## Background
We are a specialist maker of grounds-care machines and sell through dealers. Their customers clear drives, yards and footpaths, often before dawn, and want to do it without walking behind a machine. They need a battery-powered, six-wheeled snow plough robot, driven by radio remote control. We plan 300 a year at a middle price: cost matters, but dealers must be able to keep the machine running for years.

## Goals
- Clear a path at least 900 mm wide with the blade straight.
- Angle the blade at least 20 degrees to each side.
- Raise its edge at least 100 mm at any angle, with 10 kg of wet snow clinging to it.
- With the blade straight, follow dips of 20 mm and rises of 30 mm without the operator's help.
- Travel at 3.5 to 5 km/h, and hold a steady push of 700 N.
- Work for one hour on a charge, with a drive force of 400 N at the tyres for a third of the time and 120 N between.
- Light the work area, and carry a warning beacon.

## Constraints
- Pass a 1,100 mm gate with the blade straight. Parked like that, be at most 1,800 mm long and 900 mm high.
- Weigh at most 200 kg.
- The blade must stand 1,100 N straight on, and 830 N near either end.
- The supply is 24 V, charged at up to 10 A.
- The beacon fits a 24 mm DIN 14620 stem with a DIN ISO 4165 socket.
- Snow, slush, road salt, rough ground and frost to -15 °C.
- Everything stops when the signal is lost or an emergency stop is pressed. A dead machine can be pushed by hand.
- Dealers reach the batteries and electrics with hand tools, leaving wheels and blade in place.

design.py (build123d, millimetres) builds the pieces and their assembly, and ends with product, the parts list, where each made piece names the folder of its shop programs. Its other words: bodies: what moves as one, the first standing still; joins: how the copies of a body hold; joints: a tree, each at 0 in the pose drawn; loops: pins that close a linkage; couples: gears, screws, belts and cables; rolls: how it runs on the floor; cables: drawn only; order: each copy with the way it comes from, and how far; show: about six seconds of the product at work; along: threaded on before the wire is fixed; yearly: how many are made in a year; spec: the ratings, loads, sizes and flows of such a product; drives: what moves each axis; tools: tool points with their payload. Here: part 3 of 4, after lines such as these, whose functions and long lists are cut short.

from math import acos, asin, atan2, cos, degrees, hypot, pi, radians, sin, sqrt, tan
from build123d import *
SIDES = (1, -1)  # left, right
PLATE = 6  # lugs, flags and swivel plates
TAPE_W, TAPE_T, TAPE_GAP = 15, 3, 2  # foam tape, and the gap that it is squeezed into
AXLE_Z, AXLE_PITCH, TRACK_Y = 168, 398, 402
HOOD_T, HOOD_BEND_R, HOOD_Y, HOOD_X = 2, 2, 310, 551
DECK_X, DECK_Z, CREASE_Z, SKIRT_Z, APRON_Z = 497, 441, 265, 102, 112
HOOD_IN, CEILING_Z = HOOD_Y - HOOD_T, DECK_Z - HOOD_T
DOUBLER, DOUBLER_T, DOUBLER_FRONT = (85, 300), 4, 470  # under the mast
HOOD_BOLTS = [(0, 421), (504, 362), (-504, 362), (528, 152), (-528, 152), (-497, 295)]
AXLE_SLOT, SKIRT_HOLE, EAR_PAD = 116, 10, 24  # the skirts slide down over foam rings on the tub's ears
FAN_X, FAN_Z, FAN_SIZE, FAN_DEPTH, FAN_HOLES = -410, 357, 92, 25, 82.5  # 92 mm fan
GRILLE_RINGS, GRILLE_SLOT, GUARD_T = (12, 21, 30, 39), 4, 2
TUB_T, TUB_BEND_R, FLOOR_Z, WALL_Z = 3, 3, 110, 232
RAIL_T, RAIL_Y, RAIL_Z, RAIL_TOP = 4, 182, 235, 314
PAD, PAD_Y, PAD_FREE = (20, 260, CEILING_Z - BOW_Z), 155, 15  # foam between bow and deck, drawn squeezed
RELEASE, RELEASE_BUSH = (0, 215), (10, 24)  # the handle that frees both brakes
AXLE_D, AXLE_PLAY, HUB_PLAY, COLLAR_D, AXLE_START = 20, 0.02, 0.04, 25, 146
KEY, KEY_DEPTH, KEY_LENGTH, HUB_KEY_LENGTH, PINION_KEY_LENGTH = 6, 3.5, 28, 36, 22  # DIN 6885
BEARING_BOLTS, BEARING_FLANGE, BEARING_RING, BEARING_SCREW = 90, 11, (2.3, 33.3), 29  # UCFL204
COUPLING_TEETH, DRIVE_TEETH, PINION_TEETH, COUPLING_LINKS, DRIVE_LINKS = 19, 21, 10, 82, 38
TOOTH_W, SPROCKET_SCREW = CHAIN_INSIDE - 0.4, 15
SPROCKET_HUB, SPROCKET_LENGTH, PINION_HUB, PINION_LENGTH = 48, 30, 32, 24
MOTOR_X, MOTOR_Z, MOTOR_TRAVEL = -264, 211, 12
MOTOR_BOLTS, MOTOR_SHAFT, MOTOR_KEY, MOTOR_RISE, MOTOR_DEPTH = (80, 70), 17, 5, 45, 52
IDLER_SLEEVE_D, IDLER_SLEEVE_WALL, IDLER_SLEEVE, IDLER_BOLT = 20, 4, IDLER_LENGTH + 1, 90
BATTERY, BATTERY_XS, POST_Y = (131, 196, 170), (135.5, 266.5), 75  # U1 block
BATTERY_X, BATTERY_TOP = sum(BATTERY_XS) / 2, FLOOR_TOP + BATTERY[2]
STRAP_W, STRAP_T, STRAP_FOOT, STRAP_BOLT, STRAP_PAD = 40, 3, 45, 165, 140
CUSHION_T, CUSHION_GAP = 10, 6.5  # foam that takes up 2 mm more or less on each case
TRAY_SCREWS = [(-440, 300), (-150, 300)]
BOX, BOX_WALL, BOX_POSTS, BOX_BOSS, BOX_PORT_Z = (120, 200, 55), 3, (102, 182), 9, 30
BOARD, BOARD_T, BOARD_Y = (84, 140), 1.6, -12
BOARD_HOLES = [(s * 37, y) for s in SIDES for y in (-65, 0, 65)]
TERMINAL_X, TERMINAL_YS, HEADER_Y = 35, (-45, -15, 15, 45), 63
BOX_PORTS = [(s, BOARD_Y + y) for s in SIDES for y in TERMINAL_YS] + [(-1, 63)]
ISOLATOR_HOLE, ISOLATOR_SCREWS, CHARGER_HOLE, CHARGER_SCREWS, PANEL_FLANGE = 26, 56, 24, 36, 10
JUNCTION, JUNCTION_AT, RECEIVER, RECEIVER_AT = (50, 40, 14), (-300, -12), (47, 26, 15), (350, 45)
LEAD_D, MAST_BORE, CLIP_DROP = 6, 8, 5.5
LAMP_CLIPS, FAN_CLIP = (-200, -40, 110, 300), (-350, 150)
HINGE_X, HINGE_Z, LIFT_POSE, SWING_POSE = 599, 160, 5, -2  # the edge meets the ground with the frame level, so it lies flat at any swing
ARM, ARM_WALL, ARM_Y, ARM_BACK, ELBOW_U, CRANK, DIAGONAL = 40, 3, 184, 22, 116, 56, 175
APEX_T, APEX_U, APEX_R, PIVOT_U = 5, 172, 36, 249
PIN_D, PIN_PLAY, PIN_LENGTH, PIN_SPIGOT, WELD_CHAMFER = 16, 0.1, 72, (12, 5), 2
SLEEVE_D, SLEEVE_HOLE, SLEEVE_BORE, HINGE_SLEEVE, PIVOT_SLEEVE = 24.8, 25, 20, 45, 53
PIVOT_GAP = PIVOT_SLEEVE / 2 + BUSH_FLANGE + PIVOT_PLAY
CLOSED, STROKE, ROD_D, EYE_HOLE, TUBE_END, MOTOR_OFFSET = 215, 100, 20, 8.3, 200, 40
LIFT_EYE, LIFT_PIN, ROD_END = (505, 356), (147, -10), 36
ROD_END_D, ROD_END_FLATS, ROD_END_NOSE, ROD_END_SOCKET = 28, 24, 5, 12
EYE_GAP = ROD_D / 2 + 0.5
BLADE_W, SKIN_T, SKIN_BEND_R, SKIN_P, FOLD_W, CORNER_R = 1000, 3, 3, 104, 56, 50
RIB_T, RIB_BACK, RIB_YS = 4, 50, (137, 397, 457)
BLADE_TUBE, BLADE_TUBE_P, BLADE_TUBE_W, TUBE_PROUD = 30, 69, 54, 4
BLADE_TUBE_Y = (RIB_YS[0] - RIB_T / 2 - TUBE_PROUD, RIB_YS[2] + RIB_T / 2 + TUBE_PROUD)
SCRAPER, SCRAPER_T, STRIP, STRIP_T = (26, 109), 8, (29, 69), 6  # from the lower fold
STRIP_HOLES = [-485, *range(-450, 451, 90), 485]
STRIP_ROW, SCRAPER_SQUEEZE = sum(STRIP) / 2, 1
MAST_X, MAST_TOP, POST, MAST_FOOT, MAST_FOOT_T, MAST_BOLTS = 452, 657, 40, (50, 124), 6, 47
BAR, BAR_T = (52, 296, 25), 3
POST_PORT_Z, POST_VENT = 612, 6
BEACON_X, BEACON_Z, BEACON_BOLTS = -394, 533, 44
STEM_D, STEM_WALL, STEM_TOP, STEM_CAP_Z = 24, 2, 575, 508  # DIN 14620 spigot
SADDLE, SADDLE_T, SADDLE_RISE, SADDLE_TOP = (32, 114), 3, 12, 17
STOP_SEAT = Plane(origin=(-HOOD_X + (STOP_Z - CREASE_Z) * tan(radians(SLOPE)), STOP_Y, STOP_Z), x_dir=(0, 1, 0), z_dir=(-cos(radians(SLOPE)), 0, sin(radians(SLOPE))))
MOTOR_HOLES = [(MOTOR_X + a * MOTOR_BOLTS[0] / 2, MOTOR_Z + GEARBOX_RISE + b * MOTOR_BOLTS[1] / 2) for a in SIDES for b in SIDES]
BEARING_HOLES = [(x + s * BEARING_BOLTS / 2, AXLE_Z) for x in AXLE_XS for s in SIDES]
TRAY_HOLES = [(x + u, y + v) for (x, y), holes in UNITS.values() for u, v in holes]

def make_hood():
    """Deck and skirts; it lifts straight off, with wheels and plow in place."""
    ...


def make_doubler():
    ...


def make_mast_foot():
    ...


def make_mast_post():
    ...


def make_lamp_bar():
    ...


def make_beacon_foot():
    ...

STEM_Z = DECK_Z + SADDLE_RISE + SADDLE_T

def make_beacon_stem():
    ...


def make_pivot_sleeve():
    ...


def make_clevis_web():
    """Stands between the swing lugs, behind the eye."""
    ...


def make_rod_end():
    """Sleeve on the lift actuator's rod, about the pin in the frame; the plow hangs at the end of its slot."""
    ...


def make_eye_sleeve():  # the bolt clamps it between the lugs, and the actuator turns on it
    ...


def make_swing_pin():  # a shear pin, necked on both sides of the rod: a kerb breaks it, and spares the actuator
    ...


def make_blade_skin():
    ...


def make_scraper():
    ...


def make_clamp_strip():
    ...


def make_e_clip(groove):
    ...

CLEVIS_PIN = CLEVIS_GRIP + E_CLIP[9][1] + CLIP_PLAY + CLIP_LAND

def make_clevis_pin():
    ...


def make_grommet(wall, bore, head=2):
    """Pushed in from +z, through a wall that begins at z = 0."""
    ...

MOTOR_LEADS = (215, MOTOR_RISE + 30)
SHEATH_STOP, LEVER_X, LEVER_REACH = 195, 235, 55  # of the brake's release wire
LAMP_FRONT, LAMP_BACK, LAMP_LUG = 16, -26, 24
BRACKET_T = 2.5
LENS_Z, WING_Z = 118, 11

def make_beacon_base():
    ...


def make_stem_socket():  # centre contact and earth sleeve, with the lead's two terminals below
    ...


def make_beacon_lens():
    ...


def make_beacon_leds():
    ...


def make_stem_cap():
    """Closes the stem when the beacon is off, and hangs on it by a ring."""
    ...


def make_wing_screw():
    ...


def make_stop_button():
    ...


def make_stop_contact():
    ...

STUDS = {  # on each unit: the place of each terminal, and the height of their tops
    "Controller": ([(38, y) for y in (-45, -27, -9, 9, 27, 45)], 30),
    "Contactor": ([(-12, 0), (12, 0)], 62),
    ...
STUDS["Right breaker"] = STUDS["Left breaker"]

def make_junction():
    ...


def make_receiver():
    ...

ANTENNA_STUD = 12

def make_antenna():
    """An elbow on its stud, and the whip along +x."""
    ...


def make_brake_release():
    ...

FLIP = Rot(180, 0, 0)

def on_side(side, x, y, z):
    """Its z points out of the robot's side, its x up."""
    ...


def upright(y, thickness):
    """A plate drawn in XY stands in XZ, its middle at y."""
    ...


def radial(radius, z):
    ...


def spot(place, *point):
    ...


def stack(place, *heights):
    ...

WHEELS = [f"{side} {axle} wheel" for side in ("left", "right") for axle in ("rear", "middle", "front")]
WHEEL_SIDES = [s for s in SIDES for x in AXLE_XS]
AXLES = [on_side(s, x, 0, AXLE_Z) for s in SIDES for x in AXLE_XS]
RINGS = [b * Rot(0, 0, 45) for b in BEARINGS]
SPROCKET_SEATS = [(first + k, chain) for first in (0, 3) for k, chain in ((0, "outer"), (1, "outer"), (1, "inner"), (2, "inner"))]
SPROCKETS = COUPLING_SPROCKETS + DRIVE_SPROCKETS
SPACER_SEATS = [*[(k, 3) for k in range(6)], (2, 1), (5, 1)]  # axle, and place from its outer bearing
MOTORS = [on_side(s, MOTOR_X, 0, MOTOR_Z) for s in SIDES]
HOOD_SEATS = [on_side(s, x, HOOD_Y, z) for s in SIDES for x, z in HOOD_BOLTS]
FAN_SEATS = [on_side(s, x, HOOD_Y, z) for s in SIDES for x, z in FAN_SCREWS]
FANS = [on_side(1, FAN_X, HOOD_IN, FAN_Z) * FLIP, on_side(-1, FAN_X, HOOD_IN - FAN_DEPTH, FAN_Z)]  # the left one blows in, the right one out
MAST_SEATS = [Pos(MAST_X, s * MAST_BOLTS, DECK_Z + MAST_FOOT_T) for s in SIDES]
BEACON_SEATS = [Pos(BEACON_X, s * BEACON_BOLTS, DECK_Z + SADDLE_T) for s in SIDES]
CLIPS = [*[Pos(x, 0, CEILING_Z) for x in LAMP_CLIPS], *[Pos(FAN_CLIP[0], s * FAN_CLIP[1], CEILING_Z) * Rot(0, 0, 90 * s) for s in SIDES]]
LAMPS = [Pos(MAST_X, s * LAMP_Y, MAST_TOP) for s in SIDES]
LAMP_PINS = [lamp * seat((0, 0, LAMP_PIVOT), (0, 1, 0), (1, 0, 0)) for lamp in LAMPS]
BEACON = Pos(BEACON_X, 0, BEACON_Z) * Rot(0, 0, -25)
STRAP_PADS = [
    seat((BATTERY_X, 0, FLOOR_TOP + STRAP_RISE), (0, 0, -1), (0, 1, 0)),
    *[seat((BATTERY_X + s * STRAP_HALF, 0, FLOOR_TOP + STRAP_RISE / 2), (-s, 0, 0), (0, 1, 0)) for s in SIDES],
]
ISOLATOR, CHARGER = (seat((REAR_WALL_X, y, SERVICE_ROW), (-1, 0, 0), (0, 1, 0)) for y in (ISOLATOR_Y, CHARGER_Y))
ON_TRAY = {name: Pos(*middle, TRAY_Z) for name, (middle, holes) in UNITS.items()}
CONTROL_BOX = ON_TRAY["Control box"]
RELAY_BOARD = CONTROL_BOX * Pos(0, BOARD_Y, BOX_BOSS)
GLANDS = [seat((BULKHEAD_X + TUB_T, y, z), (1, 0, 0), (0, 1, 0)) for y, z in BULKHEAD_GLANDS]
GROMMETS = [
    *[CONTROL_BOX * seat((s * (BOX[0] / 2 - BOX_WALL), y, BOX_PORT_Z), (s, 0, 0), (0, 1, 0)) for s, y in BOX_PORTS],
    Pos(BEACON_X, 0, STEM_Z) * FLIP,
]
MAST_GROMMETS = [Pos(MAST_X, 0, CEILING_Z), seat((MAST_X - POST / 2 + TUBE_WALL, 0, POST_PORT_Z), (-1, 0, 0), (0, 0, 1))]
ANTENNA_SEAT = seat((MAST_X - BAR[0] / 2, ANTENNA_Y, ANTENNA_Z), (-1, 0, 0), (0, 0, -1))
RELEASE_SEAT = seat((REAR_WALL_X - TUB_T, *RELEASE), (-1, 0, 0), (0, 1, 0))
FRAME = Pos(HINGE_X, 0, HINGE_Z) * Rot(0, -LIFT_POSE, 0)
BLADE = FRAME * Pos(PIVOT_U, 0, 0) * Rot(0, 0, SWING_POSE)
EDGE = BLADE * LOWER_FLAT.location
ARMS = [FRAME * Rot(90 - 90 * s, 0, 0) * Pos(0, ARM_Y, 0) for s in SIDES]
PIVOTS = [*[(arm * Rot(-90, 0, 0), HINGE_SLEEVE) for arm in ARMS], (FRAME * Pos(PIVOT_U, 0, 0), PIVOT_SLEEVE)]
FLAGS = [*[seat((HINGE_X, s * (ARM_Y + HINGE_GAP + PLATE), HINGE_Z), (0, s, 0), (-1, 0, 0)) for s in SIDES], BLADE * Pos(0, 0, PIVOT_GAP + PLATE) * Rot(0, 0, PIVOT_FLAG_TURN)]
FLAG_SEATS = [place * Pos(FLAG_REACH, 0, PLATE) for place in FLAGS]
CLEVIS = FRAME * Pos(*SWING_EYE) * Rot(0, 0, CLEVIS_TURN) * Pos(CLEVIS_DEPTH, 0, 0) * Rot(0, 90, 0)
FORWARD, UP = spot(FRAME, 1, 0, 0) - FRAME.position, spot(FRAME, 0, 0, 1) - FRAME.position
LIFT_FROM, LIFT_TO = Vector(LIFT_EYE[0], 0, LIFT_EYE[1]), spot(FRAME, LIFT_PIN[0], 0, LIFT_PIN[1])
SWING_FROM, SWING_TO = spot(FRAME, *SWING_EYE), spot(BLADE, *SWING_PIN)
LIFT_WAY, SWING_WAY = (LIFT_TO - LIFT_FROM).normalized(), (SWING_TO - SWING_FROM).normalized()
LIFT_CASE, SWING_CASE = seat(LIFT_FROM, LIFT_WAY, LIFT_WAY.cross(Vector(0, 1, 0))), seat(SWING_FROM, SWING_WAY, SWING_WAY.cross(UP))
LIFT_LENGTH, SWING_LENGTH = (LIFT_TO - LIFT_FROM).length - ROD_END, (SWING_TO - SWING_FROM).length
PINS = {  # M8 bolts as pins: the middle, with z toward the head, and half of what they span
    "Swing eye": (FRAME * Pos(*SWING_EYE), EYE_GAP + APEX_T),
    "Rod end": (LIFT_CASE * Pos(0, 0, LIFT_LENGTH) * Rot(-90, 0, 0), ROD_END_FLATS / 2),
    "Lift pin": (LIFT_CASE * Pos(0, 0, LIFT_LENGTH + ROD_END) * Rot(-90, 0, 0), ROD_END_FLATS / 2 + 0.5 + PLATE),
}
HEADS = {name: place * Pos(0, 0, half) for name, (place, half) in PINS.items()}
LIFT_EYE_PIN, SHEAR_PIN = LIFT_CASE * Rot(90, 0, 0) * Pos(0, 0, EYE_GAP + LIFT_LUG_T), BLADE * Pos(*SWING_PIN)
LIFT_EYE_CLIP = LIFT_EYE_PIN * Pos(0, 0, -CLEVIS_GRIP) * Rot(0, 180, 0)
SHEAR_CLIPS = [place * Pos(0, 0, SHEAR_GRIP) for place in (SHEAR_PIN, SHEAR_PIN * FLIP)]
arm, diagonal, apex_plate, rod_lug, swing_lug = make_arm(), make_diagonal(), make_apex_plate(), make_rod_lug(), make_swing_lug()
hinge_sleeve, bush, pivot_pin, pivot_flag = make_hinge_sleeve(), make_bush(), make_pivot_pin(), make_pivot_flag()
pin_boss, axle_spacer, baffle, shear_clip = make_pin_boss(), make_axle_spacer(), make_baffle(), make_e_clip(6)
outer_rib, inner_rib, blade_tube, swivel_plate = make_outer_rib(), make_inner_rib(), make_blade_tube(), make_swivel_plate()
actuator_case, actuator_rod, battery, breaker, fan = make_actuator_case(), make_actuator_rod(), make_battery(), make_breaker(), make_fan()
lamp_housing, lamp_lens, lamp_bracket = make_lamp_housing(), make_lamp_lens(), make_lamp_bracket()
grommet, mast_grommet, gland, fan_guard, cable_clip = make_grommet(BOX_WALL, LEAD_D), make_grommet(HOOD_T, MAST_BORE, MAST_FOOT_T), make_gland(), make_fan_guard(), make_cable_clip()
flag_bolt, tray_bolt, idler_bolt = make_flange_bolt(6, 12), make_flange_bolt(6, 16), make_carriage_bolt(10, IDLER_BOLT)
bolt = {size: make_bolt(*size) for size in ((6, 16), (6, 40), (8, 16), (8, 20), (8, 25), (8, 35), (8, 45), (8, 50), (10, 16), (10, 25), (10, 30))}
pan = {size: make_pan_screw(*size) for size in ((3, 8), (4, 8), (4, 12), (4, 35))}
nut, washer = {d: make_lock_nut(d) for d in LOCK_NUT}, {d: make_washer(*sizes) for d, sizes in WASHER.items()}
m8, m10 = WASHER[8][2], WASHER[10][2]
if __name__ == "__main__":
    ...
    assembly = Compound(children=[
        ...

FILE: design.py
        *[RELAY_BOARD * Pos(x, y, BOARD_T) * pan[3, 8] for x, y in BOARD_HOLES],  # Board screw
        RELEASE_SEAT * make_brake_release(),  # Brake release-1
        RELEASE_SEAT * Pos(0, 0, -TUB_T) * FLIP * nut[10],  # Release nut-1
        *[place * grommet for place in GROMMETS],  # Grommet
        STOP_SEAT.location * make_stop_button(),  # Stop button-1
        STOP_SEAT.offset(-HOOD_T).location * make_stop_contact(),  # Stop contact-1

        make_hood(),  # Hood-1
        Pos(MAST_X, 0, CEILING_Z - DOUBLER_T) * make_doubler(),  # Doubler-1
        *[place * washer[8] for place in HOOD_SEATS],  # Hood washer
        *[place * Pos(0, 0, m8) * bolt[8, 16] for place in HOOD_SEATS],  # Hood bolt
        *[place * fan for place in FANS],  # Fan
        *[on_side(s, FAN_X, HOOD_IN - FAN_DEPTH, FAN_Z) * FLIP * fan_guard for s in SIDES],  # Fan guard
        *[place * pan[4, 35] for place in FAN_SEATS],  # Fan screw
        *[place * Pos(0, 0, -HOOD_T - FAN_DEPTH - GUARD_T) * FLIP * nut[4] for place in FAN_SEATS],  # Fan nut
        Pos(*JUNCTION_AT, CEILING_Z) * make_junction(),  # Junction-1
        *[place * cable_clip for place in CLIPS],  # Cable clip
        Pos(*RECEIVER_AT, CEILING_Z) * make_receiver(),  # Receiver-1
        ANTENNA_SEAT * make_antenna(),  # Antenna-1
        ANTENNA_SEAT * Pos(0, 0, -BAR_T) * FLIP * nut[6],  # Antenna nut-1
        Pos(BEACON_X, 0, CEILING_Z) * make_grommet(HOOD_T, LEAD_D, MAST_FOOT_T),  # Deck grommet-1
        *[place * mast_grommet for place in MAST_GROMMETS],  # Mast grommet
        Pos(MAST_X, 0, DECK_Z) * make_mast_foot(),  # Mast foot-1
        Pos(MAST_X, 0, DECK_Z + MAST_FOOT_T) * make_mast_post(),  # Mast post-1
        Pos(MAST_X, 0, MAST_TOP) * make_lamp_bar(),  # Lamp bar-1
        *[place * washer[8] for place in MAST_SEATS + BEACON_SEATS],  # Deck washer
        *[place * Pos(0, 0, m8) * bolt[8, 25] for place in MAST_SEATS],  # Mast bolt
        *[place * Pos(0, 0, -MAST_FOOT_T - HOOD_T - DOUBLER_T) * FLIP * nut[8] for place in MAST_SEATS],  # Mast nut
        *[place * Pos(0, 0, m8) * bolt[8, 20] for place in BEACON_SEATS],  # Beacon bolt
        *[place * Pos(0, 0, -SADDLE_T - HOOD_T) * FLIP * nut[8] for place in BEACON_SEATS],  # Beacon nut
        *[place * lamp_bracket for place in LAMPS],  # Lamp bracket
        *[place * lamp_housing for place in LAMPS],  # Lamp housing
        *[place * lamp_lens for place in LAMPS],  # Lamp lens
        *[place * Pos(0, 0, BRACKET_T) * bolt[8, 16] for place in LAMPS],  # Bracket bolt
        *[place * Pos(0, 0, -BAR_T) * FLIP * nut[8] for place in LAMPS],  # Bracket nut
        *[place * FLIP * Pos(0, 0, LAMP_LUG / 2 + BRACKET_T) * bolt[6, 40] for place in LAMP_PINS],  # Lamp bolt
        *[place * Pos(0, 0, LAMP_LUG / 2 + BRACKET_T) * nut[6] for place in LAMP_PINS],  # Lamp nut
        Pos(BEACON_X, 0, DECK_Z) * make_beacon_foot(),  # Beacon foot-1
        Pos(BEACON_X, 0, STEM_Z) * make_beacon_stem(),  # Beacon stem-1
        Pos(BEACON_X, 0, STEM_TOP) * make_stem_socket(),  # Stem socket-1
        Pos(BEACON_X, 0, STEM_CAP_Z) * make_stem_cap(),  # Stem cap-1
        BEACON * make_beacon_base(),  # Beacon base-1
        BEACON * Pos(0, 0, LENS_Z) * make_beacon_leds(),  # Beacon LEDs-1
        BEACON * Pos(0, 0, LENS_Z) * make_beacon_lens(),  # Beacon lens-1
        BEACON * radial(STEM_D / 2 + 16, WING_Z) * make_wing_screw(),  # Wing screw-1

        *[place * arm for place in ARMS],  # Arm
        *[place * Pos(ELBOW_U, 0, 0) * Rot(0, 0, -CRANK) * diagonal for place in ARMS],  # Diagonal
        *[place * apex_plate for place in stack(FRAME, ARM / 2, -ARM / 2 - APEX_T)],  # Apex plate
        *[FRAME * upright(s * (ROD_END_FLATS / 2 + 0.5 + PLATE / 2), PLATE) * rod_lug for s in SIDES],  # Rod lug
        *[place * swing_lug for place in stack(FRAME, EYE_GAP, -EYE_GAP - APEX_T)],  # Swing lug
        CLEVIS * make_clevis_web(),  # Clevis web-1
        *[place * Pos(0, 0, -length / 2) * hinge_sleeve for place, length in PIVOTS[:2]],  # Hinge sleeve
        PIVOTS[2][0] * Pos(0, 0, -PIVOT_SLEEVE / 2) * make_pivot_sleeve(),  # Pivot sleeve-1
        *[p * Pos(0, 0, length / 2) * bush for place, length in PIVOTS for p in (place, place * FLIP)],  # Bush
        *[place * pivot_pin for place in FLAGS],  # Pivot pin
        *[place * pivot_flag for place in FLAGS],  # Pivot flag
        *[place * flag_bolt for place in FLAG_SEATS],  # Flag bolt
        *[place * actuator_case for place in (LIFT_CASE, SWING_CASE)],  # Actuator case
        *[place * Pos(0, 0, length) * actuator_rod for place, length in ((LIFT_CASE, LIFT_LENGTH), (SWING_CASE, SWING_LENGTH))],  # Actuator rod
        LIFT_CASE * Pos(0, 0, LIFT_LENGTH + ROD_END) * make_rod_end(),  # Rod end-1
        LIFT_EYE_PIN * make_clevis_pin(),  # Clevis pin-1
        LIFT_EYE_CLIP * make_e_clip(9),  # Clevis clip-1
        PINS["Swing eye"][0] * Pos(0, 0, -EYE_GAP) * make_eye_sleeve(),  # Eye sleeve-1
        HEADS["Swing eye"] * bolt[8, 45],  # Eye bolt-1
        HEADS["Rod end"] * bolt[8, 35],  # Rod end bolt-1
        HEADS["Lift pin"] * bolt[8, 50],  # Lift pin-1
        SHEAR_PIN * make_swing_pin(),  # Swing pin-1
        *[place * shear_clip for place in SHEAR_CLIPS],  # Shear clip
        *[place * FLIP * Pos(0, 0, half) * nut[8] for place, half in PINS.values()],  # Pin nut

        BLADE * make_blade_skin(),  # Blade skin-1
        *[BLADE * upright(s * RIB_YS[0], RIB_T) * inner_rib for s in SIDES],  # Inner rib
        *[BLADE * upright(s * y, RIB_T) * outer_rib for s in SIDES for y in RIB_YS[1:]],  # Outer rib
        *[BLADE * on_side(s, BLADE_TUBE_P, BLADE_TUBE_Y[0], t * BLADE_TUBE_W) * blade_tube for s in SIDES for t in SIDES],  # Blade tube
        *[place * swivel_plate for place in stack(BLADE, PIVOT_GAP, -PIVOT_GAP - PLATE)],  # Swivel plate
        *[place * pin_boss for place in stack(SHEAR_PIN, EYE_GAP, -PIVOT_GAP)],  # Pin boss
        EDGE * make_scraper(),  # Scraper-1
        EDGE * Pos(0, 0, SCRAPER_T - SCRAPER_SQUEEZE) * make_clamp_strip(),  # Clamp strip-1
        *[EDGE * Pos(STRIP_ROW, y, -SKIN_T) * FLIP * bolt[6, 16] for y in STRIP_HOLES],  # Scraper bolt
    ])


# ---------------------------------------------------------------- the product

STEEL, BLACK = "mild steel S235", "gloss black paint"


def made(name, material=STEEL, finish=BLACK, **more):
    return {name: {"folder": name.lower().replace(" ", "_"), "material": material, "finish": finish, **more}}


def bought(what, material, finish, grams, **more):
    return {"bought": what, "material": material, "finish": finish, "grams": grams, **more}


def thread(d, start, end, male=False, pitch=None):
    return {"male": male, "d": d, "pitch": pitch or {3: 0.5, 4: 0.7, 5: 0.8, 6: 1, 8: 1.25, 10: 1.5}[d], "from": list(start), "to": list(end)}


def sprocket(what, grams, bore, key, hub):
    return bought(what, "steel C45", "blackened steel", grams, threads=[thread(key, (hub / 2, 0, SPROCKET_SCREW), (bore / 2 + key * 0.47, 0, SPROCKET_SCREW))])


def pin_bolt(length, grams):
    return bought(f"hexagon bolt ISO 4014 M8x{length} 8.8, plain shank", "bolt steel 23MnB4", "zinc steel", grams, threads=[thread(8, (0, 0, 22 - length), (0, 0, -length), male=True)])


def gearmotor(side, hand):
    what = f"wheelchair drive, brushed DC worm gear motor 24 V 33 A 500 W 135 rpm 35 N m with spring brake, {hand} hand"
    holes = [thread(8, (x - MOTOR_X, 0, z - MOTOR_Z), (x - MOTOR_X, -side * 18, z - MOTOR_Z)) for x, z in MOTOR_HOLES]
    return {f"{hand.title()} gearmotor": bought(what, "aluminium A380", "dark grey paint", 6300, threads=holes), f"{hand.title()} motor shaft": bought(what, "steel C45", "steel", 195)}


BEARING = "sealed flange ball bearing unit UCFL204"
ACTUATOR = "linear actuator 24 V 3 A 1500 N 10 mm/s, 100 mm stroke, self-locking, bronze nut and steel eyes 12 and 8, holds 6000 N, adjustable end switches"
LAMP_UNIT, BEACON_UNIT, HOOD_CONNECTOR = "LED work lamp 12 V 27 W", "amber LED beacon 12-24 V 10 W for a DIN 14620 stem", "sealed 8-pole latching connector 13 A"
TYRE = "pneumatic lug tyre 13x5.00-6 with inner tube and valve"
# Bolts in tapped holes and all set screws go in with thread locker, which no join names
STANDARD = {
    "ISO4017 M6x16": ["Scraper bolt"], "ISO4017 M6x40": ["Lamp bolt"],
    "ISO4017 M8x16": ["Rim bolt", "Hood bolt", "Bracket bolt"], "ISO4017 M8x20": ["Motor bolt", "Axle bolt", "Strap bolt", "Beacon bolt"],
    "ISO4017 M8x25": ["Mast bolt"], "ISO4017 M8x35": ["Rod end bolt", "Adjuster bolt"], "ISO4017 M8x45": ["Eye bolt"],
    "ISO4017 M10x16": ["Wheel bolt"], "ISO4017 M10x25": ["Inner bearing bolt"], "ISO4017 M10x30": ["Outer bearing bolt"],
    "ISO10511 M4": ["Fan nut"], "ISO7040 M6": ["Lamp nut", "Antenna nut"], "ISO7040 M8": ["Rim nut", "Strap nut", "Mast nut", "Beacon nut", "Bracket nut", "Pin nut"],
    "ISO7040 M10": ["Outer bearing nut", "Idler nut", "Release nut"], "ISO4032 M8": ["Jam nut"], "DIN6799 6": ["Shear clip"], "DIN6799 9": ["Clevis clip"],
    "ISO7089 M8": ["Motor washer", "Hood washer", "Deck washer"], "ISO7089 M10": ["Wheel washer"],
    "ISO4026 M5x5": ["Pinion set screw"], "ISO4026 M6x6": ["Bearing set screw"], "ISO4026 M6x8": ["Sprocket set screw"],
    "ISO7045 M3x8": ["Board screw"], "ISO7045 M4x8": ["Unit screw"], "ISO7045 M4x12": ["Panel screw", "Lid screw"], "ISO7045 M4x35": ["Fan screw"],
    "CLINCH M4": ["Clinch nut"], "CLINCH M6": ["Rail nut"], "ISO4035 M12x1.5": ["Gland nut"],
}
PIECES = {
    **{name: piece for n in (
        "Tub", "Bulkhead", "Rear wall", "Rail", "Cross tube", "Hinge pad", "Hinge lug", "Lift lug", "Adjuster lug", "Battery stop", "Battery strap", "Hub boss", "Hub flange",
        "Hood", "Doubler", "Nose", "Tail", "Mast foot", "Mast post", "Lamp bar", "Arm", "Diagonal", "Apex plate", "Rod lug", "Swing lug", "Clevis web", "Hinge sleeve", "Pivot sleeve",
        "Pivot flag", "Rod end", "Blade skin", "Inner rib", "Outer rib", "Blade tube", "Swivel plate", "Pin boss") for name, piece in made(n).items()},
    **made("Axle", "alloy steel 42CrMo4", "zinc steel"),  # bought quenched and tempered
    **made("End washer", finish="zinc steel"),
    **made("Idler sleeve", finish="zinc steel"),

    **made("Axle spacer", finish="zinc steel"),
    **made("Eye sleeve", "stainless steel 303", "stainless steel"),
    **made("Pivot pin", "stainless steel 304"),
    **made("Swing pin", "brass C360", "brass"),
    **made("Idler", "acetal (POM)", "white plastic"),
    **made("Tray", "aluminium 5052-H32", "aluminium"),
    **made("Baffle", "aluminium 5052-H32", "aluminium"),
    **made("Relay board", "FR4", "green plastic"),
    **made("Beacon foot", "structural steel S355", "#c9bb6a zinc steel"),
    **made("Beacon stem", finish="#c9bb6a zinc steel"),
    **made("Scraper", "rubber NR", "black rubber"),
    **made("Clamp strip", finish="#3f8a2c paint"),
    **{name: {"bought": what, "finish": "zinc steel"} for what, names in STANDARD.items() for name in names},
    "Weld nut": bought("flange weld nut DIN 977 M8", STEEL, BLACK, 10, threads=[thread(8, (0, 0, 0), (0, 0, 10))]),
    "Inner bearing nut": bought("hexagon weld nut DIN 929 M10", STEEL, BLACK, 10, threads=[thread(10, (0, 0, 0), (0, 0, 8))]),
    **{name: bought(f"serrated flange bolt DIN 6921 M6x{length}", "bolt steel 23MnB4", "zinc steel", 7, threads=[thread(6, (0, 0, 0), (0, 0, -length), male=True)])
       for name, length in (("Flag bolt", 12), ("Tray bolt", 16))},
    "Idler bolt": bought("cup head bolt with short square ISO 8678 M10x90 8.8", "bolt steel 23MnB4", "zinc steel", 64, threads=[thread(10, (0, 0, 26 - IDLER_BOLT), (0, 0, -IDLER_BOLT), male=True)]),
    "Lift pin": pin_bolt(50, 25),
    "Clevis pin": bought("grooved clevis pin 12 x 34", "stainless steel 303", "stainless steel", 32),
    "Bush": bought("self-lubricating flanged bush 16 x 20 x 20, oil-filled sintered bronze", "sintered bronze", "phosphor bronze", 17),
    "Wide washer": bought("washer ISO 7093 M10", STEEL, "zinc steel", 12),
    "Sprocket key": bought("parallel key DIN 6885 B 6x6x28", "steel C45", "steel", 8),
    "Hub key": bought("parallel key DIN 6885 A 6x6x36", "steel C45", "steel", 10),
    "Pinion key": bought("parallel key DIN 6885 B 5x5x22", "steel C45", "steel", 4),
    "Gland": {"bought": "GLAND M12", "finish": "black plastic"},
    **{name: bought(f"grommet for a 16 mm hole in a {wall} mm wall, {bore} mm bore", "rubber EPDM", "black rubber", 2)
       for name, wall, bore in (("Grommet", BOX_WALL, LEAD_D), ("Deck grommet", HOOD_T, LEAD_D), ("Mast grommet", HOOD_T, MAST_BORE))},
    **{name: bought(f"self-adhesive EPDM foam tape {width} x {thickness}", "foam", "black foam", grams)
       for name, width, thickness, grams in (("Deck pad", PAD[0], PAD_FREE, 12), ("Lip seal", TAPE_W, TAPE_T, 4), ("Stop pad", TAPE_W, CUSHION_T, 5), ("Strap pad", STRAP_W, CUSHION_T, 8))},
    "Ear pad": bought(f"self-adhesive EPDM foam ring {SKIRT_HOLE} x {EAR_PAD} x {TAPE_T}", "foam", "black foam", 0.2),
    "Cable clip": bought("self-adhesive cable clip 20 x 20", "PA6", "black plastic", 2),
    "Junction": bought("self-adhesive lever terminal block, 8 poles 10 A", "PA6", "grey plastic", 30),  # a fan, a lamp or the beacon is changed without cutting a lead
    "Axle seal": bought("V-ring seal VA-25", "rubber NBR", "black rubber", 3),
    "Bearing housing": bought(BEARING, "cast iron", "#35597a paint", 370),
    "Bearing ring": bought(BEARING, "bearing steel 100Cr6", "steel", 90, threads=[thread(6, (14.75, 0, BEARING_SCREW), (AXLE_D / 2, 0, BEARING_SCREW))]),
    "Coupling sprocket": sprocket(f"sprocket ANSI 40, {COUPLING_TEETH} teeth hardened, bore 20 with keyway", 490, AXLE_D, KEY, SPROCKET_HUB),
    "Drive sprocket": sprocket(f"sprocket ANSI 40, {DRIVE_TEETH} teeth hardened, bore 20 with keyway", 550, AXLE_D, KEY, SPROCKET_HUB),
    "Pinion": sprocket(f"sprocket ANSI 40, {PINION_TEETH} teeth hardened, bore 17 with keyway", 125, MOTOR_SHAFT, MOTOR_KEY, PINION_HUB),
    "Coupling chain": bought(f"roller chain ANSI 40, {COUPLING_LINKS} links", "steel C45", "blackened steel", 640),
    "Drive chain": bought(f"roller chain ANSI 40, {DRIVE_LINKS} links", "steel C45", "blackened steel", 300),
    **gearmotor(1, "left"),
    **gearmotor(-1, "right"),
    "Tyre": bought(TYRE, "rubber NR", "black rubber", 1900),
    "Inner tube": bought(TYRE, "rubber", "black rubber", 240),
    "Rim half": bought("half of a 6 inch split rim, pressed steel", "steel DC01", "white paint", 600),
    "Actuator case": bought(ACTUATOR, "aluminium A380", "aluminium", 950),
    "Actuator rod": bought(ACTUATOR, "stainless steel 304", "stainless steel", 200),
    "Battery": bought("sealed lead-acid battery 12 V 35 Ah", "ABS", "dark grey plastic", 10600),
    "Isolator": bought("battery isolator switch 24 V 200 A", "PA6-GF30", "red plastic", 140,
                       threads=[thread(4, (s * ISOLATOR_SCREWS / 2, 0, 0), (s * ISOLATOR_SCREWS / 2, 0, -PANEL_FLANGE)) for s in SIDES]),
    "Charge socket": bought("capped charge socket 24 V 10 A", "PA6-GF30", "black plastic", 35,
                            threads=[thread(4, (s * CHARGER_SCREWS / 2, 0, 0), (s * CHARGER_SCREWS / 2, 0, -PANEL_FLANGE)) for s in SIDES]),
    "Motor controller": bought("two-channel brushed motor controller 24 V 2 x 60 A with adjustable current limit, radio input", "aluminium 6063-T6", "black anodised aluminium", 430),
    "Converter": bought("sealed DC-DC converter 24 V to 12 V 10 A", "aluminium A380", "aluminium", 260),
    "Contactor": bought("sealed contactor 200 A, coil 24 V 8 W with diode", "PA6-GF30", "black plastic", 330),
    "Main fuse": bought("bolt-down fuse 150 A in its covered holder", "PA6-GF30", "black plastic", 70),
    "Fuse block": bought("three-way blade fuse block with fuses 10 A, 15 A and 2 A", "PA6-GF30", "black plastic", 70),
    "Breaker": bought("self-resetting thermal circuit breaker 24 V 50 A", "bakelite", "black plastic", 60),
    "Hood socket": bought(HOOD_CONNECTOR + ", socket", "PA6-GF30", "grey plastic", 30),
    "Hood plug": bought(HOOD_CONNECTOR + ", plug", "PA6-GF30", "grey plastic", 30),
    "Control box": bought("flanged enclosure IP65 200 x 120 x 58, base", "ABS", "light grey plastic", 200, threads=[
        *[thread(4, (a * BOX_POSTS[0] / 2, b * BOX_POSTS[1] / 2, BOX[2]), (a * BOX_POSTS[0] / 2, b * BOX_POSTS[1] / 2, BOX[2] - 14)) for a in SIDES for b in SIDES],
        *[thread(3, (x, BOARD_Y + y, BOX_BOSS), (x, BOARD_Y + y, BOX_BOSS - 7)) for x, y in BOARD_HOLES]]),
    "Box lid": bought("flanged enclosure IP65 200 x 120 x 58, lid with foamed-in gasket", "ABS", "light grey plastic", 75),
    "Receiver": bought("waterproof six-channel 2.4 GHz fail-safe receiver 5 V with PPM output", "ABS", "black plastic", 15),
    "Antenna": bought("elbow whip antenna 2.4 GHz on a hollow M6 stud", "brass C360", "black plastic", 12, threads=[thread(6, (0, 0, 0), (0, 0, -ANTENNA_STUD), male=True)]),
    "Brake release": bought("twist-lock T handle with two Bowden cables, M10 bush", "stainless steel 303", "red plastic", 55,
                            threads=[thread(RELEASE_BUSH[0], (0, 0, 0), (0, 0, -RELEASE_BUSH[1]), male=True)]),
    "Fan": bought("fan 92 x 92 x 25, 24 V 3 W, IP55", "PBT-GF30", "black plastic", 95),
    "Fan guard": bought("finger guard 92 x 92", "PA6", "black plastic", 6),
    "Stop button": bought("emergency stop button, 40 mm head, 22 mm bush", "PA6", "red plastic", 35, threads=[thread(22, (0, 0, 0), (0, 0, -16), male=True, pitch=1.5)]),
    "Stop contact": bought("switch block with two normally closed contacts 24 V 6 A and ring nut", "PA6", "black plastic", 25, threads=[thread(22, (0, 0, 0), (0, 0, -14.5), pitch=1.5)]),
    "Lamp housing": bought(LAMP_UNIT, "aluminium A380", "black paint", 330),
    "Lamp lens": bought(LAMP_UNIT, "PC", "#dfe6f5 plastic", 60),
    "Lamp bracket": bought("tilting bracket for a work lamp", "stainless steel 304", "stainless steel", 45),
    "Beacon base": bought(BEACON_UNIT, "PA6", "black plastic", 260, threads=[thread(6, (23, 0, WING_Z), (STEM_D / 2 + 0.1, 0, WING_Z))]),
    "Beacon LEDs": bought(BEACON_UNIT, "PC", "#ffb020 plastic", 50),
    "Beacon lens": bought(BEACON_UNIT, "PC", "#f0480c plastic", 150),
    "Stem socket": bought("two-pole socket DIN ISO 4165 16 A, ribbed insert for a DIN 14620 stem", "PA6-GF30", "black plastic", 18),
    "Stem cap": bought("tethered dust cap for a DIN 14620 stem", "rubber EPDM", "black rubber", 8),
    "Wing screw": bought("wing screw DIN 316 M6x16", STEEL, "zinc steel", 12, threads=[thread(6, (0, 0, 0), (0, 0, -16), male=True)]),
}


def each(name, count, group=0):
    """The copies of the group-th set of so many."""
    return [f"{name}-{group * count + k + 1}" for k in range(count)]


def one(name, k=0):
    return f"{name}-{k + 1}"


def sprockets_on(wheel):
    """Each sprocket on that axle, with the number of its key and set screw."""
    found = [(one("Coupling sprocket", n), n) for n, (k, chain) in enumerate(SPROCKET_SEATS) if k == wheel]
    return found + [(one("Drive sprocket", wheel // 3), len(SPROCKET_SEATS) + wheel // 3)] * (wheel % 3 == 0)


def spacers_on(wheel):
    """The spacer at the inner bearing, then the one that a front axle has in place of an outer sprocket."""
    return [one("Axle spacer", n) for n, (k, place) in enumerate(SPACER_SEATS) if k == wheel]


def wheel_body(k):
    return [
        *spacers_on(k),
        *[one(name, k) for name in ("Axle", "Axle seal", "Hub key", "Hub boss", "Hub flange", "End washer", "Axle bolt", "Tyre", "Inner tube")],
        *[c for name in ("Bearing ring", "Bearing set screw", "Rim half") for c in each(name, 2, k)],
        *[c for name in ("Rim bolt", "Rim nut", "Wheel washer", "Wheel bolt") for c in each(name, 4, k)],
        *[c for wheel, n in sprockets_on(k) for c in (wheel, one("Sprocket key", n), one("Sprocket set screw", n))],
    ]


HANDS = ("left", "right")
BODIES = {
    "chassis": ["Tub-1"],  # with the idlers, which turn freely on their sleeves
    **{name: wheel_body(k) for k, name in enumerate(WHEELS)},
    **{f"{hand} motor": [f"{hand.title()} motor shaft-1", one("Pinion", k), one("Pinion key", k), one("Pinion set screw", k)] for k, hand in enumerate(HANDS)},
    "push frame": [*[c for name in ("Arm", "Diagonal", "Apex plate", "Rod lug", "Swing lug", "Hinge sleeve") for c in each(name, 2)], "Clevis web-1", "Pivot sleeve-1", *each("Bush", 6),
                   "Eye sleeve-1", "Eye bolt-1", "Pin nut-1", "Lift pin-1", "Pin nut-3"],
    "blade": ["Blade skin-1", *each("Inner rib", 2), *each("Outer rib", 4), *each("Blade tube", 4), *each("Swivel plate", 2), "Scraper-1", "Clamp strip-1",
              *each("Scraper bolt", len(STRIP_HOLES)), "Pivot pin-3", "Pivot flag-3", "Flag bolt-3", *each("Pin boss", 2), "Swing pin-1", *each("Shear clip", 2)],
    "lift case": ["Actuator case-1"],
    "lift rod": ["Actuator rod-1", "Rod end-1", "Rod end bolt-1", "Pin nut-2"],
    "swing case": ["Actuator case-2"],
    "swing rod": ["Actuator rod-2"],
}


def welds(first, *others):
    return [[first, other, "weld"] for other in others]


JOINS = [  # MIG fillet welds; the nuts are projection welded
    *welds("Tub-1", "Bulkhead-1", "Rear wall-1", "Nose-1", "Tail-1", *each("Rail", 2), *each("Cross tube", 2), *each("Battery stop", 2), *each("Weld nut", len(HOOD_SEATS))),
    *welds("Bulkhead-1", *each("Rail", 2), "Cross tube-1", *each("Hinge pad", 2), *each("Lift lug", 2), "Nose-1"),
    *[w for k in range(2) for w in welds(one("Hinge pad", k), "Tub-1", *each("Hinge lug", 2, k))],
    *[w for k in range(2) for w in welds(one("Rail", k), "Rear wall-1", one("Adjuster lug", k), *each("Inner bearing nut", len(BEARING_HOLES), k))],
    *welds("Rear wall-1", "Tail-1"),
    *welds("Hood-1", "Doubler-1"),
    *welds("Mast post-1", "Mast foot-1", "Lamp bar-1"),
    *welds("Beacon stem-1", "Beacon foot-1"),
    *[w for k in range(6) for w in welds(one("Hub boss", k), one("Hub flange", k))],
    *[w for k in range(2) for w in welds(one("Arm", k), one("Diagonal", k), one("Hinge sleeve", k))],
    *welds("Arm-2", *each("Swing lug", 2)),
    *welds("Clevis web-1", *each("Swing lug", 2)),
    *[w for plate in each("Apex plate", 2) for w in welds(plate, *each("Diagonal", 2), *each("Rod lug", 2), "Pivot sleeve-1")],
    *[w for k in range(3) for w in welds(one("Pivot pin", k), one("Pivot flag", k))],  # with 309L filler
    *welds("Blade skin-1", *each("Inner rib", 2), *each("Outer rib", 4), *each("Swivel plate", 2)),
    *[w for k in range(2) for tube in each("Blade tube", 2, k) for w in welds(tube, one("Inner rib", k), *each("Outer rib", 2, k))],
    *[w for k in range(2) for w in welds(one("Swivel plate", k), one("Pin boss", k), *each("Inner rib", 2))],
    *[[bush, sleeve, "press"] for k, sleeve in enumerate([*each("Hinge sleeve", 2), "Pivot sleeve-1"]) for bush in each("Bush", 2, k)],
    *[[nut, "Tray-1", "press"] for nut in each("Clinch nut", len(TRAY_HOLES))],
    *[[nut, one("Rail", k), "press"] for k in range(2) for nut in each("Rail nut", len(TRAY_SCREWS), k)],
    # V-rings and the cap's ring are stretched on
    *[[one("Axle seal", k), one("Axle", k), "press"] for k in range(6)],
    ["Stem cap-1", "Beacon stem-1", "press"],
    ["Stem socket-1", "Beacon stem-1", "press"],
    *[[one("Lamp lens", k), one("Lamp housing", k), "glue"] for k in range(2)],  # sealed in by the lamp's maker
    # these stick by their own backing, the receiver by foam tape
    *[[pad, "Cross tube-2", "glue"] for pad in each("Deck pad", 2)],
    *[[copy, "Hood-1", "glue"] for copy in ("Junction-1", "Receiver-1", *each("Cable clip", len(CLIPS)))],
    ["Lip seal-1", "Nose-1", "glue"],
    ["Lip seal-2", "Tail-1", "glue"],
    *[[pad, "Battery strap-1", "glue"] for pad in each("Strap pad", len(STRAP_PADS))],
    *[[one("Stop pad", k), one("Battery stop", k), "glue"] for k in range(2)],
    *[[pad, "Tub-1", "glue"] for pad in each("Ear pad", len(HOOD_SEATS))],
    ["Hood plug-1", "Hood socket-1", "press"],  # its latch holds it
]

# The actuators' end switches are set to these ranges: from 4 degrees below level to 34 above, and 25 to each side
ACROSS, LIFT_RANGE, SWING_RANGE = [0, 1, 0], [-9, 29], [-25 - SWING_POSE, 25 - SWING_POSE]
JOINTS = [
    *[{"name": name, "type": "hinge", "on": "chassis", "moves": name, "at": spot(axle, 0, 0, TRACK_Y), "axis": ACROSS} for name, axle in zip(WHEELS, AXLES)],
    *[{"name": f"{hand} motor", "type": "hinge", "on": "chassis", "moves": f"{hand} motor", "at": spot(motor, 0, 0, RAIL_Y), "axis": ACROSS} for hand, motor in zip(HANDS, MOTORS)],
    {"name": "lift", "type": "hinge", "on": "chassis", "moves": "push frame", "at": FRAME.position, "axis": [0, -1, 0], "range": LIFT_RANGE},
    {"name": "swing", "type": "hinge", "on": "push frame", "moves": "blade", "at": BLADE.position, "axis": UP, "range": SWING_RANGE},
    {"name": "lift eye", "type": "hinge", "on": "chassis", "moves": "lift case", "at": LIFT_FROM, "axis": ACROSS},
    {"name": "lift stroke", "type": "slide", "on": "lift case", "moves": "lift rod", "at": spot(LIFT_CASE, 0, 0, TUBE_END), "axis": LIFT_WAY,
     "range": [CLOSED - LIFT_LENGTH, CLOSED + STROKE - LIFT_LENGTH]},
    {"name": "swing eye", "type": "hinge", "on": "push frame", "moves": "swing case", "at": SWING_FROM, "axis": UP},
    {"name": "swing stroke", "type": "slide", "on": "swing case", "moves": "swing rod", "at": spot(SWING_CASE, 0, 0, TUBE_END), "axis": SWING_WAY,
     "range": [CLOSED - SWING_LENGTH, CLOSED + STROKE - SWING_LENGTH]},
]
COUPLES = [
    couple for k, hand in enumerate(HANDS) for couple in (
        {"follows": f"{hand} motor", "drive": f"{hand} rear wheel", "between": [one("Pinion", k), one("Drive sprocket", k)], "ratio": DRIVE_TEETH / PINION_TEETH, "belt": one("Drive chain", k)},
        {"follows": f"{hand} middle wheel", "drive": f"{hand} rear wheel", "between": each("Coupling sprocket", 2, 2 * k)[::-1], "belt": one("Coupling chain", 2 * k)},
        {"follows": f"{hand} front wheel", "drive": f"{hand} middle wheel", "between": each("Coupling sprocket", 2, 2 * k + 1)[::-1], "belt": one("Coupling chain", 2 * k + 1)})
]
DRIVES = [
    # 35 N m at 135 rpm, through 10 : 21 at 95 %: 4.1 km/h. The peak is at the controller's limit, which is set to 55 A
    *[{"joint": f"{hand} rear wheel", "by": [f"{hand.title()} gearmotor-1", f"{hand.title()} motor shaft-1"], "rated": 70, "peak": 116, "speed": 385, "brake": True} for hand in HANDS],
    # 1500 N at 10 mm/s, on levers that are 83 and 104 mm at their shortest; the brake is the self-locking screw
    {"joint": "lift", "by": ["Actuator case-1", "Actuator rod-1"], "rated": 124, "peak": 124, "speed": 5, "brake": True},
    {"joint": "swing", "by": ["Actuator case-2", "Actuator rod-2"], "rated": 156, "peak": 156, "speed": 5, "brake": True},
]


def put(copies, way, travel):
    return {"put": [copies] if isinstance(copies, str) else copies, "from": list(way), "travel": travel}


def along(copies, *moves):
    return {"put": [copies] if isinstance(copies, str) else copies, "path": [list(m) for m in moves]}


def first(copy):
    return {"put": [copy]}


def out_of(place, sign=1):
    return (spot(place, 0, 0, 1) - place.position) * sign


ABOVE, BELOW, AHEAD, BEHIND = (0, 0, 1), (0, 0, -1), (1, 0, 0), (-1, 0, 0)


def chassis_steps():
    return [
        first("Tub-1"),
        *[put(each("Weld nut", len(HOOD_BOLTS), k), (0, -s, 0), 20) for k, s in enumerate(SIDES)],
        put("Bulkhead-1", ABOVE, 330), along("Rear wall-1", (80, 0, 0), (0, 0, 330)),
        *[step for k, s in enumerate(SIDES) for step in (
            {"group": f"rail {k + 1}", "steps": [first(one("Rail", k)), put(each("Inner bearing nut", len(BEARING_HOLES), k), (0, s, 0), 15)]}, put(f"@rail {k + 1}", ABOVE, 330))],
        put("Cross tube-1", ABOVE, 110), put("Cross tube-2", ABOVE, 40), put(each("Battery stop", 2), ABOVE, 330),
        put(each("Adjuster lug", 2), ABOVE, 250), put(each("Hinge pad", 2), AHEAD, 80), put(each("Hinge lug", 4), AHEAD, 80), put(each("Lift lug", 2), AHEAD, 80),
        put("Nose-1", AHEAD, 150), put("Tail-1", BEHIND, 90),
        *[put(each("Rail nut", len(TRAY_SCREWS), k), (0, -s, 0), 10) for k, s in enumerate(SIDES)],
        put(each("Gland", 2), AHEAD, 80), *[along(nut, (-60, 0, 0), (0, 0, 220)) for nut in each("Gland nut", 2)[::-1]],
    ]


def axle_steps(k):
    out, inward = (0, WHEEL_SIDES[k], 0), Vector(0, -WHEEL_SIDES[k], 0)
    held = sorted(sprockets_on(k), key=lambda found: -abs(SPROCKETS[found[1]].position.Y))
    past_tubes = [(0, 0, 110), (-45, 0, 0), (0, 0, 220)] if k % 3 else [(0, 0, 330)]  # up out of the tub, round the cross tubes
    return [
        along([one("Bearing housing", 2 * k), one("Bearing ring", 2 * k)], inward * 12, *past_tubes),
        put(each("Outer bearing bolt", 2, k), out, 40), along(each("Outer bearing nut", 2, k), inward * 28, *past_tubes),
        *[along(spacer, *past_tubes) for spacer in spacers_on(k)[1:]],
        *[along(wheel, *past_tubes) for wheel, n in held],
        put(one("Axle", k), out, 170),
        *[put(one("Sprocket key", n), inward, 130) for wheel, n in held], put(spacers_on(k)[0], inward, 66),
        along([one("Bearing housing", 2 * k + 1), one("Bearing ring", 2 * k + 1)], inward * 45, *past_tubes),
        along(each("Inner bearing bolt", 2, k), inward * 30, *past_tubes),
        put(each("Bearing set screw", 2, k), out_of(RINGS[2 * k] * radial(0, 0)), 20),
        put([one("Sprocket set screw", n) for wheel, n in held], ABOVE, 20),
        put(one("Axle seal", k), out, 105),
    ]


def drive_steps(k):
    out, inward, hand = Vector(0, SIDES[k], 0), Vector(0, -SIDES[k], 0), HANDS[k].title()
    return [
        *[step for n in (2 * k, 2 * k + 1) for step in (
            {"group": f"idler {n + 1}", "steps": [first(one("Idler sleeve", n)), put(one("Idler", n), out, 70)]},
            put(f"@idler {n + 1}", ABOVE, 280), put(one("Idler bolt", n), inward, 95), put(one("Wide washer", n), out, 20), put(one("Idler nut", n), out, 25))],
        along([f"{hand} gearmotor-1", f"{hand} motor shaft-1"], inward * 60, (0, 0, 280)),
        put(each("Motor washer", 4, k), out, 20), put(each("Motor bolt", 4, k), out, 30), put(one("Jam nut", k), ABOVE, 250), put(one("Adjuster bolt", k), BEHIND, 40),
        put(one("Pinion key", k), ABOVE, 20), put(one("Pinion", k), out, 30), put(one("Pinion set screw", k), ABOVE, 20),
        *[{"put": [chain], "in_place": "wound"} for chain in (one("Drive chain", k), *each("Coupling chain", 2, k))],  # each is closed by a clip link
    ]


def electrics_steps():
    count, under_lip = len(TRAY_HOLES), [(75, 0, 0), (0, 0, 300)]
    return [
        along("Isolator-1", *under_lip), along("Charge socket-1", *under_lip), put(each("Panel screw", 4), BEHIND, 60),
        put("Brake release-1", BEHIND, 70), along("Release nut-1", *under_lip),
        put("Stop button-1", STOP_SEAT.z_dir, 30), along("Stop contact-1", STOP_SEAT.z_dir * -20, (45, 0, 0), (0, 0, 110)),
        put(each("Stop pad", 2), ABOVE, 330), put("Battery-1", ABOVE, 330), put("Battery-2", ABOVE, 330),
        {"group": "strap", "steps": [first("Battery strap-1"), put(each("Strap pad", len(STRAP_PADS)), BELOW, 180)]},
        along("@strap", (0, 0, 200), (35, 0, 0), (0, 0, 140)), put(each("Strap bolt", 2), BELOW, 30), along(each("Strap nut", 2), (0, 0, 220), (-45, 0, 0), (0, 0, 120)),
        {"group": "electrics", "steps": [
            first("Tray-1"), put(each("Clinch nut", count), BELOW, 10),
            put(["Motor controller-1", "Converter-1", "Contactor-1", "Main fuse-1", "Fuse block-1", *each("Breaker", 2), "Hood socket-1", "Control box-1"], ABOVE, 70),
            put(each("Unit screw", count), ABOVE, 70),
            put("Relay board-1", ABOVE, 60), put(each("Board screw", len(BOARD_HOLES)), ABOVE, 60),
            *[put(one("Grommet", k), out_of(GROMMETS[k]), 15) for k in range(len(BOX_PORTS))],
            put("Box lid-1", ABOVE, 20), put(each("Lid screw", 4), ABOVE, 20)]},
        put("@electrics", ABOVE, 160), put(each("Baffle", 2), ABOVE, 160), *[put(each("Tray bolt", 2, k), (0, s, 0), 20) for k, s in enumerate(SIDES)],
        put("Hood plug-1", ABOVE, 30), put([*each("Deck pad", 2), *each("Lip seal", 2)], ABOVE, 20),
        *[put(each("Ear pad", len(HOOD_BOLTS), k), (0, s, 0), 10) for k, s in enumerate(SIDES)],
    ]


def hood_steps():
    return [
        {"group": "hood", "steps": [
            first("Hood-1"), put("Doubler-1", BELOW, 20),
            *[step for k, s in enumerate(SIDES) for step in (
                put(one("Fan", k), (0, -s, 0), 30), put(one("Fan guard", k), (0, -s, 0), 15), put(each("Fan screw", 4, k), (0, s, 0), 40), put(each("Fan nut", 4, k), (0, -s, 0), 15))],
            put(["Junction-1", "Receiver-1", *each("Cable clip", len(CLIPS))], BELOW, 20), put(["Deck grommet-1", "Mast grommet-1"], ABOVE, 15),
            {"group": "mast", "steps": [first("Mast foot-1"), put("Mast post-1", ABOVE, 20), put("Lamp bar-1", ABOVE, 40), put("Mast grommet-2", BEHIND, 15),
                                        put("Antenna-1", BEHIND, 20), along("Antenna nut-1", (12, 0, 0), (0, 0, -30))]}, put("@mast", ABOVE, 20),
            {"group": "stem", "steps": [first("Beacon foot-1"), put("Beacon stem-1", ABOVE, 20), put(one("Grommet", len(BOX_PORTS)), BELOW, 25),
                                        put("Stem socket-1", ABOVE, 45)]}, put("@stem", ABOVE, 20),
            put(each("Deck washer", 4), ABOVE, 20), put([*each("Mast bolt", 2), *each("Beacon bolt", 2)], ABOVE, 30), put([*each("Mast nut", 2), *each("Beacon nut", 2)], BELOW, 20),
            put(each("Lamp bracket", 2), ABOVE, 20), put(each("Bracket bolt", 2), ABOVE, 50), put(each("Bracket nut", 2), BELOW, 30),
            *[put([one("Lamp housing", k), one("Lamp lens", k)], ABOVE, 40) for k in range(2)],
            put(each("Lamp bolt", 2), (0, -1, 0), 50), put(each("Lamp nut", 2), (0, 1, 0), 20),
            put("Stem cap-1", ABOVE, 75), put(["Beacon base-1", "Beacon LEDs-1", "Beacon lens-1"], ABOVE, 50), put("Wing screw-1", out_of(BEACON * radial(0, 0)), 25)]},
        put("@hood", ABOVE, 350),
        *[put(each(name, len(HOOD_BOLTS), k), (0, s, 0), 25) for k, s in enumerate(SIDES) for name in ("Hood washer", "Hood bolt")],
    ]


def pin_steps(k):
    way = out_of(FLAGS[k])
    pin = put(f"@flag pin {k + 1}", way, PIN_LENGTH + 2)
    if k < 2:  # a hinge's flag goes in hanging down, and is turned up into the nose's notch
        pin["turn"] = {"at": FRAME.position, "axis": ACROSS, "angle": -90}
    return [{"group": f"flag pin {k + 1}", "steps": [first(one("Pivot pin", k)), put(one("Pivot flag", k), way, 15)]}, pin, put(one("Flag bolt", k), way, 20)]


def bolt_steps(name, bolt, travel):
    way = out_of(PINS[name][0])
    return [put(bolt, way, travel), put(one("Pin nut", list(PINS).index(name)), -way, 15)]


def plow_steps():
    ahead, left = spot(BLADE, 1, 0, 0) - BLADE.position, spot(BLADE, 0, 1, 0) - BLADE.position
    return [
        {"group": "push frame", "steps": [
            first("Apex plate-2"), put(each("Diagonal", 2), UP, 50), put("Pivot sleeve-1", UP, 60), put("Apex plate-1", UP, 20),
            put(each("Arm", 2), -FORWARD, 40), *[put(one("Hinge sleeve", k), (0, s, 0), 55) for k, s in enumerate(SIDES)],
            put(each("Rod lug", 2), -FORWARD, 40), put(each("Swing lug", 2), (0, -1, 0), 30), put("Clevis web-1", out_of(CLEVIS, -1), 40),
            *[put(one("Bush", 2 * k + n), out_of(place, s), 25) for k, (place, length) in enumerate(PIVOTS) for n, s in enumerate(SIDES)]]},
        put("@push frame", AHEAD, 70), *pin_steps(0), *pin_steps(1),
        {"group": "swing actuator", "steps": [{"put": ["Actuator case-2", "Actuator rod-2"]}, put("Eye sleeve-1", UP, 35)]},
        put("@swing actuator", SWING_WAY.cross(UP), 80), *bolt_steps("Swing eye", "Eye bolt-1", 55),
        {"group": "blade", "steps": [
            first("Blade skin-1"), put(each("Inner rib", 2), -ahead, 60),
            *[step for k, s in enumerate(SIDES) for step in (
                {"group": f"swivel {k + 1}", "steps": [first(one("Swivel plate", k)), put(one("Pin boss", k), UP * -s, 20)]}, put(f"@swivel {k + 1}", -ahead, 80))],
            put(each("Outer rib", 4), -ahead, 60),
            *[put(each("Blade tube", 2, k), left * s, 380) for k, s in enumerate(SIDES)],
            put("Scraper-1", out_of(EDGE), 20), put("Clamp strip-1", out_of(EDGE), 20), put(each("Scraper bolt", len(STRIP_HOLES)), out_of(EDGE, -1), 25)]},
        put("@blade", ahead, 90), *pin_steps(2), put("Swing pin-1", UP, 80), put(each("Shear clip", 2), -ahead, 20),
    ]


def lift_steps():
    to_window = LIFT_WAY.cross(Vector(ACROSS))
    return [
        {"group": "lift actuator", "steps": [
            {"put": ["Actuator case-1", "Actuator rod-1"]}, put("Rod end-1", LIFT_WAY, 30), *bolt_steps("Rod end", "Rod end bolt-1", 45)]},
        put("@lift actuator", ABOVE, 100) | {"turn": {"at": LIFT_TO, "axis": ACROSS, "angle": 25}},
        along("Clevis pin-1", out_of(LIFT_EYE_PIN) * (CLEVIS_PIN + 1), to_window * 70), put("Clevis clip-1", to_window, 70),
        *bolt_steps("Lift pin", "Lift pin-1", 55),
    ]


def wheel_steps(k):
    out, inward = (0, WHEEL_SIDES[k], 0), (0, -WHEEL_SIDES[k], 0)
    return [
        put(one("Hub key", k), ABOVE, 20),
        {"group": f"hub {k + 1}", "steps": [first(one("Hub boss", k)), put(one("Hub flange", k), inward, 40)]}, put(f"@hub {k + 1}", out, 55),
        put(one("End washer", k), out, 20), put(one("Axle bolt", k), out, 30),
        {"group": f"wheel {k + 1}", "steps": [
            {"put": [one("Tyre", k), one("Inner tube", k)]}, put(one("Rim half", 2 * k), out, 70), put(one("Rim half", 2 * k + 1), inward, 70),
            put(each("Rim bolt", 4, k), out, 70), put(each("Rim nut", 4, k), inward, 70)]},
        put(f"@wheel {k + 1}", out, 100), put(each("Wheel washer", 4, k), out, 70), put(each("Wheel bolt", 4, k), out, 80),
    ]


ORDER = [
    *chassis_steps(), *[step for k in range(6) for step in axle_steps(k)], *drive_steps(0), *drive_steps(1), *electrics_steps(),
    *plow_steps(), *lift_steps(), *hood_steps(), *[step for k in range(6) for step in wheel_steps(k)],
]


def lead(d, colour, *points):
    """A cable through points on the chassis, or (body, point); it runs on smoothly through each."""
    stops = [(p[0], Vector(p[1])) if isinstance(p, tuple) and isinstance(p[0], str) else ("chassis", Vector(p)) for p in points]
    ways = [(b[1] - a[1]).normalized() for a, b in zip(stops, stops[1:])]
    lengths = [(b[1] - a[1]).length for a, b in zip(stops, stops[1:])]
    through = [ways[0], *[(u * n + v * m).normalized() for u, v, m, n in zip(ways, ways[1:], lengths, lengths[1:])], ways[-1]]
    return {"d": d, "finish": f"{colour} rubber", "through": [[body, point, way] for (body, point), way in zip(stops, through)]}


def stud(name, k):
    return spot(ON_TRAY[name], *STUDS[name][0][k], STUDS[name][1])


def post(battery, side):
    return (BATTERY_XS[battery] - 40, side * POST_Y, BATTERY_TOP + 12)


def motor_lead(side, y):
    return (MOTOR_X + MOTOR_LEADS[0], side * (RAIL_Y - MOTOR_DEPTH + y), MOTOR_Z + MOTOR_LEADS[1] + 16)


def through_box(port):
    s, y = BOX_PORTS[port]
    return [spot(CONTROL_BOX, s * (BOX[0] / 2 + x), y, BOX_PORT_Z) for x in (-10, 6)]


def from_board(port):
    """From a terminal of the relay board out through the grommet in front of it."""
    s, y = BOX_PORTS[port]
    return [spot(CONTROL_BOX, s * x, y, z) for x, z in ((TERMINAL_X, BOX_BOSS + BOARD_T), (TERMINAL_X + 5, BOX_PORT_Z - 6))] + through_box(port)


def junction(x, y):
    return (JUNCTION_AT[0] + x * JUNCTION[0] / 2, JUNCTION_AT[1] + y * JUNCTION[1] / 2, CEILING_Z - JUNCTION[2] / 2)


def through_clip(place, aside=0):
    return [spot(place, x, aside, -CLIP_DROP) for x in (-10, 10)]


def along_deck(aside):
    return [point for clip in CLIPS[:len(LAMP_CLIPS)] for point in through_clip(clip, aside)]


def up_mast(aside):
    """Through the deck, up the post and out at its back."""
    rise = [(MAST_X, aside, z) for z in (DECK_Z - 18, DECK_Z - 8, DECK_Z + 20, POST_PORT_Z - 45, POST_PORT_Z - 16)]
    return rise + [(MAST_X - POST / 2 + x, aside, POST_PORT_Z) for x in (7, -8)]


def release_wire(side, x):
    return (MOTOR_X + x, side * (RAIL_Y - MOTOR_DEPTH - LEVER_REACH), MOTOR_Z + MOTOR_RISE)


def stop_contact(y, row=-5):
    return [STOP_SEAT.from_local_coords((y, row, z)) for z in (-54, -38)]


def lift_lead(*point):
    return ("lift case", spot(LIFT_CASE, *point))


def swing_lead(*point):
    return ("swing case", spot(SWING_CASE, *point))


def through_bulkhead(k):
    return [spot(GLANDS[k], 0, 0, z) for z in (-20, -10, 10, 24)]


# Supply: two 12 V blocks give 24 V through the 150 A main fuse, the isolator and the contactor (both 200 A; 25 mm2): 121 A at the most. Rubber boots cover all studs
# The fuse block guards three thin leads: the charge socket's (10 A, ahead of the isolator), the contactor's coil (2 A, behind it) and the relay board's (15 A, behind the contactor).
# The stop button has two closed contacts. One feeds the contactor's coil (0.3 A); the other lies in the only feed of the brakes (out and back at J9 of the board, then J4 and J5, 0.5 A each).
#   Pressed, it cuts every drive, and the brakes fall at once, whatever the rolling motors generate.
# 24 V behind the contactor: the motor controller, whose channels 1 and 2 drive the left and right gear motors (33 A rated, 44 A when the tyres slip, limited to 55 A;
#   each behind a 50 A breaker, 6 mm2), and the relay board, with a fuse for each branch: J2 lift and J3 swing actuator 3 A each, J6 beacon and fans 0.7 A, J7 converter 2.5 A.
# 12 V, 4.5 A from the converter: the lamps. 5 V, 0.1 A from the relay board: the receiver, which sends all six channels to the board on one wire:
#   1 and 2 drive, 3 lift, 4 swing, 5 lamps, 6 arm. The board lifts the brakes when a stick leaves neutral and only then passes it on to the motor controller;
#   they fall half a second after both sticks are centred. It measures the brakes' feed: after power-up, a stop, a blown brake fuse or a lost signal nothing moves
#   until channel 6 is switched off and on with the sticks centred; under 22 V the lamps flash, and under 21 V the drives are held to a crawl.
#   The hand transmitter's latching stop button holds channel 6 off, which stops every drive and drops the brakes at once. Whenever either side runs backwards, both are held to 1 km/h.
# The leads of actuators, brakes, fans, lamps, beacon and converter have two cores, the hood's has seven. Every lead that enters the box fills its grommet.
CABLES = [
    lead(10, "red", post(1, -1), (205, -85, 312), (140, -110, 326), (0, -160, 352), (-100, -158, 358), stud("Main fuse", 1)),
    lead(10, "black", post(0, -1), (112, -55, 310), (161, 0, 316), (210, 55, 310), post(1, 1)),
    lead(10, "black", post(0, 1), (30, 72, 332), (-90, 70, 386), (-200, 72, 392), (-310, 75, 380), stud("Controller", 5)),
    lead(10, "red", stud("Main fuse", 0), (-270, -134, 356), (-400, -130, 356), (-455, -128, 346), (-486, -115, 300), (-472, -82, 235), spot(ISOLATOR, -11, 4, -44)),
    lead(10, "red", spot(ISOLATOR, 11, -4, -44), (-470, -45, 240), (-488, -65, 310), (-474, -80, 370), stud("Contactor", 0)),
    lead(10, "red", stud("Contactor", 1), (-378, -60, 378), stud("Controller", 0)),
    lead(6, "red", stud("Controller", 1), (-310, -25, 356), (-250, -50, 360), stud("Left breaker", 0)),
    lead(6, "red", stud("Left breaker", 1), (-110, -42, 356), (-70, 30, 335), (-56, 90, 318), motor_lead(1, -11)),
    lead(6, "black", stud("Controller", 4), (-310, 95, 384), (-200, 130, 392), (-95, 140, 372), motor_lead(1, 11)),
    lead(6, "red", stud("Controller", 2), (-320, -8, 370), (-260, -80, 368), stud("Right breaker", 0)),
    lead(6, "red", stud("Right breaker", 1), (-100, -108, 350), motor_lead(-1, -11)),
    lead(6, "black", stud("Controller", 3), (-310, 5, 386), (-220, -115, 384), (-100, -135, 368), motor_lead(-1, 11)),
    # charge socket
    lead(3, "red", stud("Main fuse", 0), (-222, -165, 362), (-255, -178, 366), stud("Fuse block", 0)),
    lead(3, "red", stud("Fuse block", 1), (-285, -125, 374), (-345, -60, 398), (-420, -25, 392), (-475, -8, 350), (-480, 15, 280), (-458, 40, 205), spot(CHARGER, -4, 0, -28)),
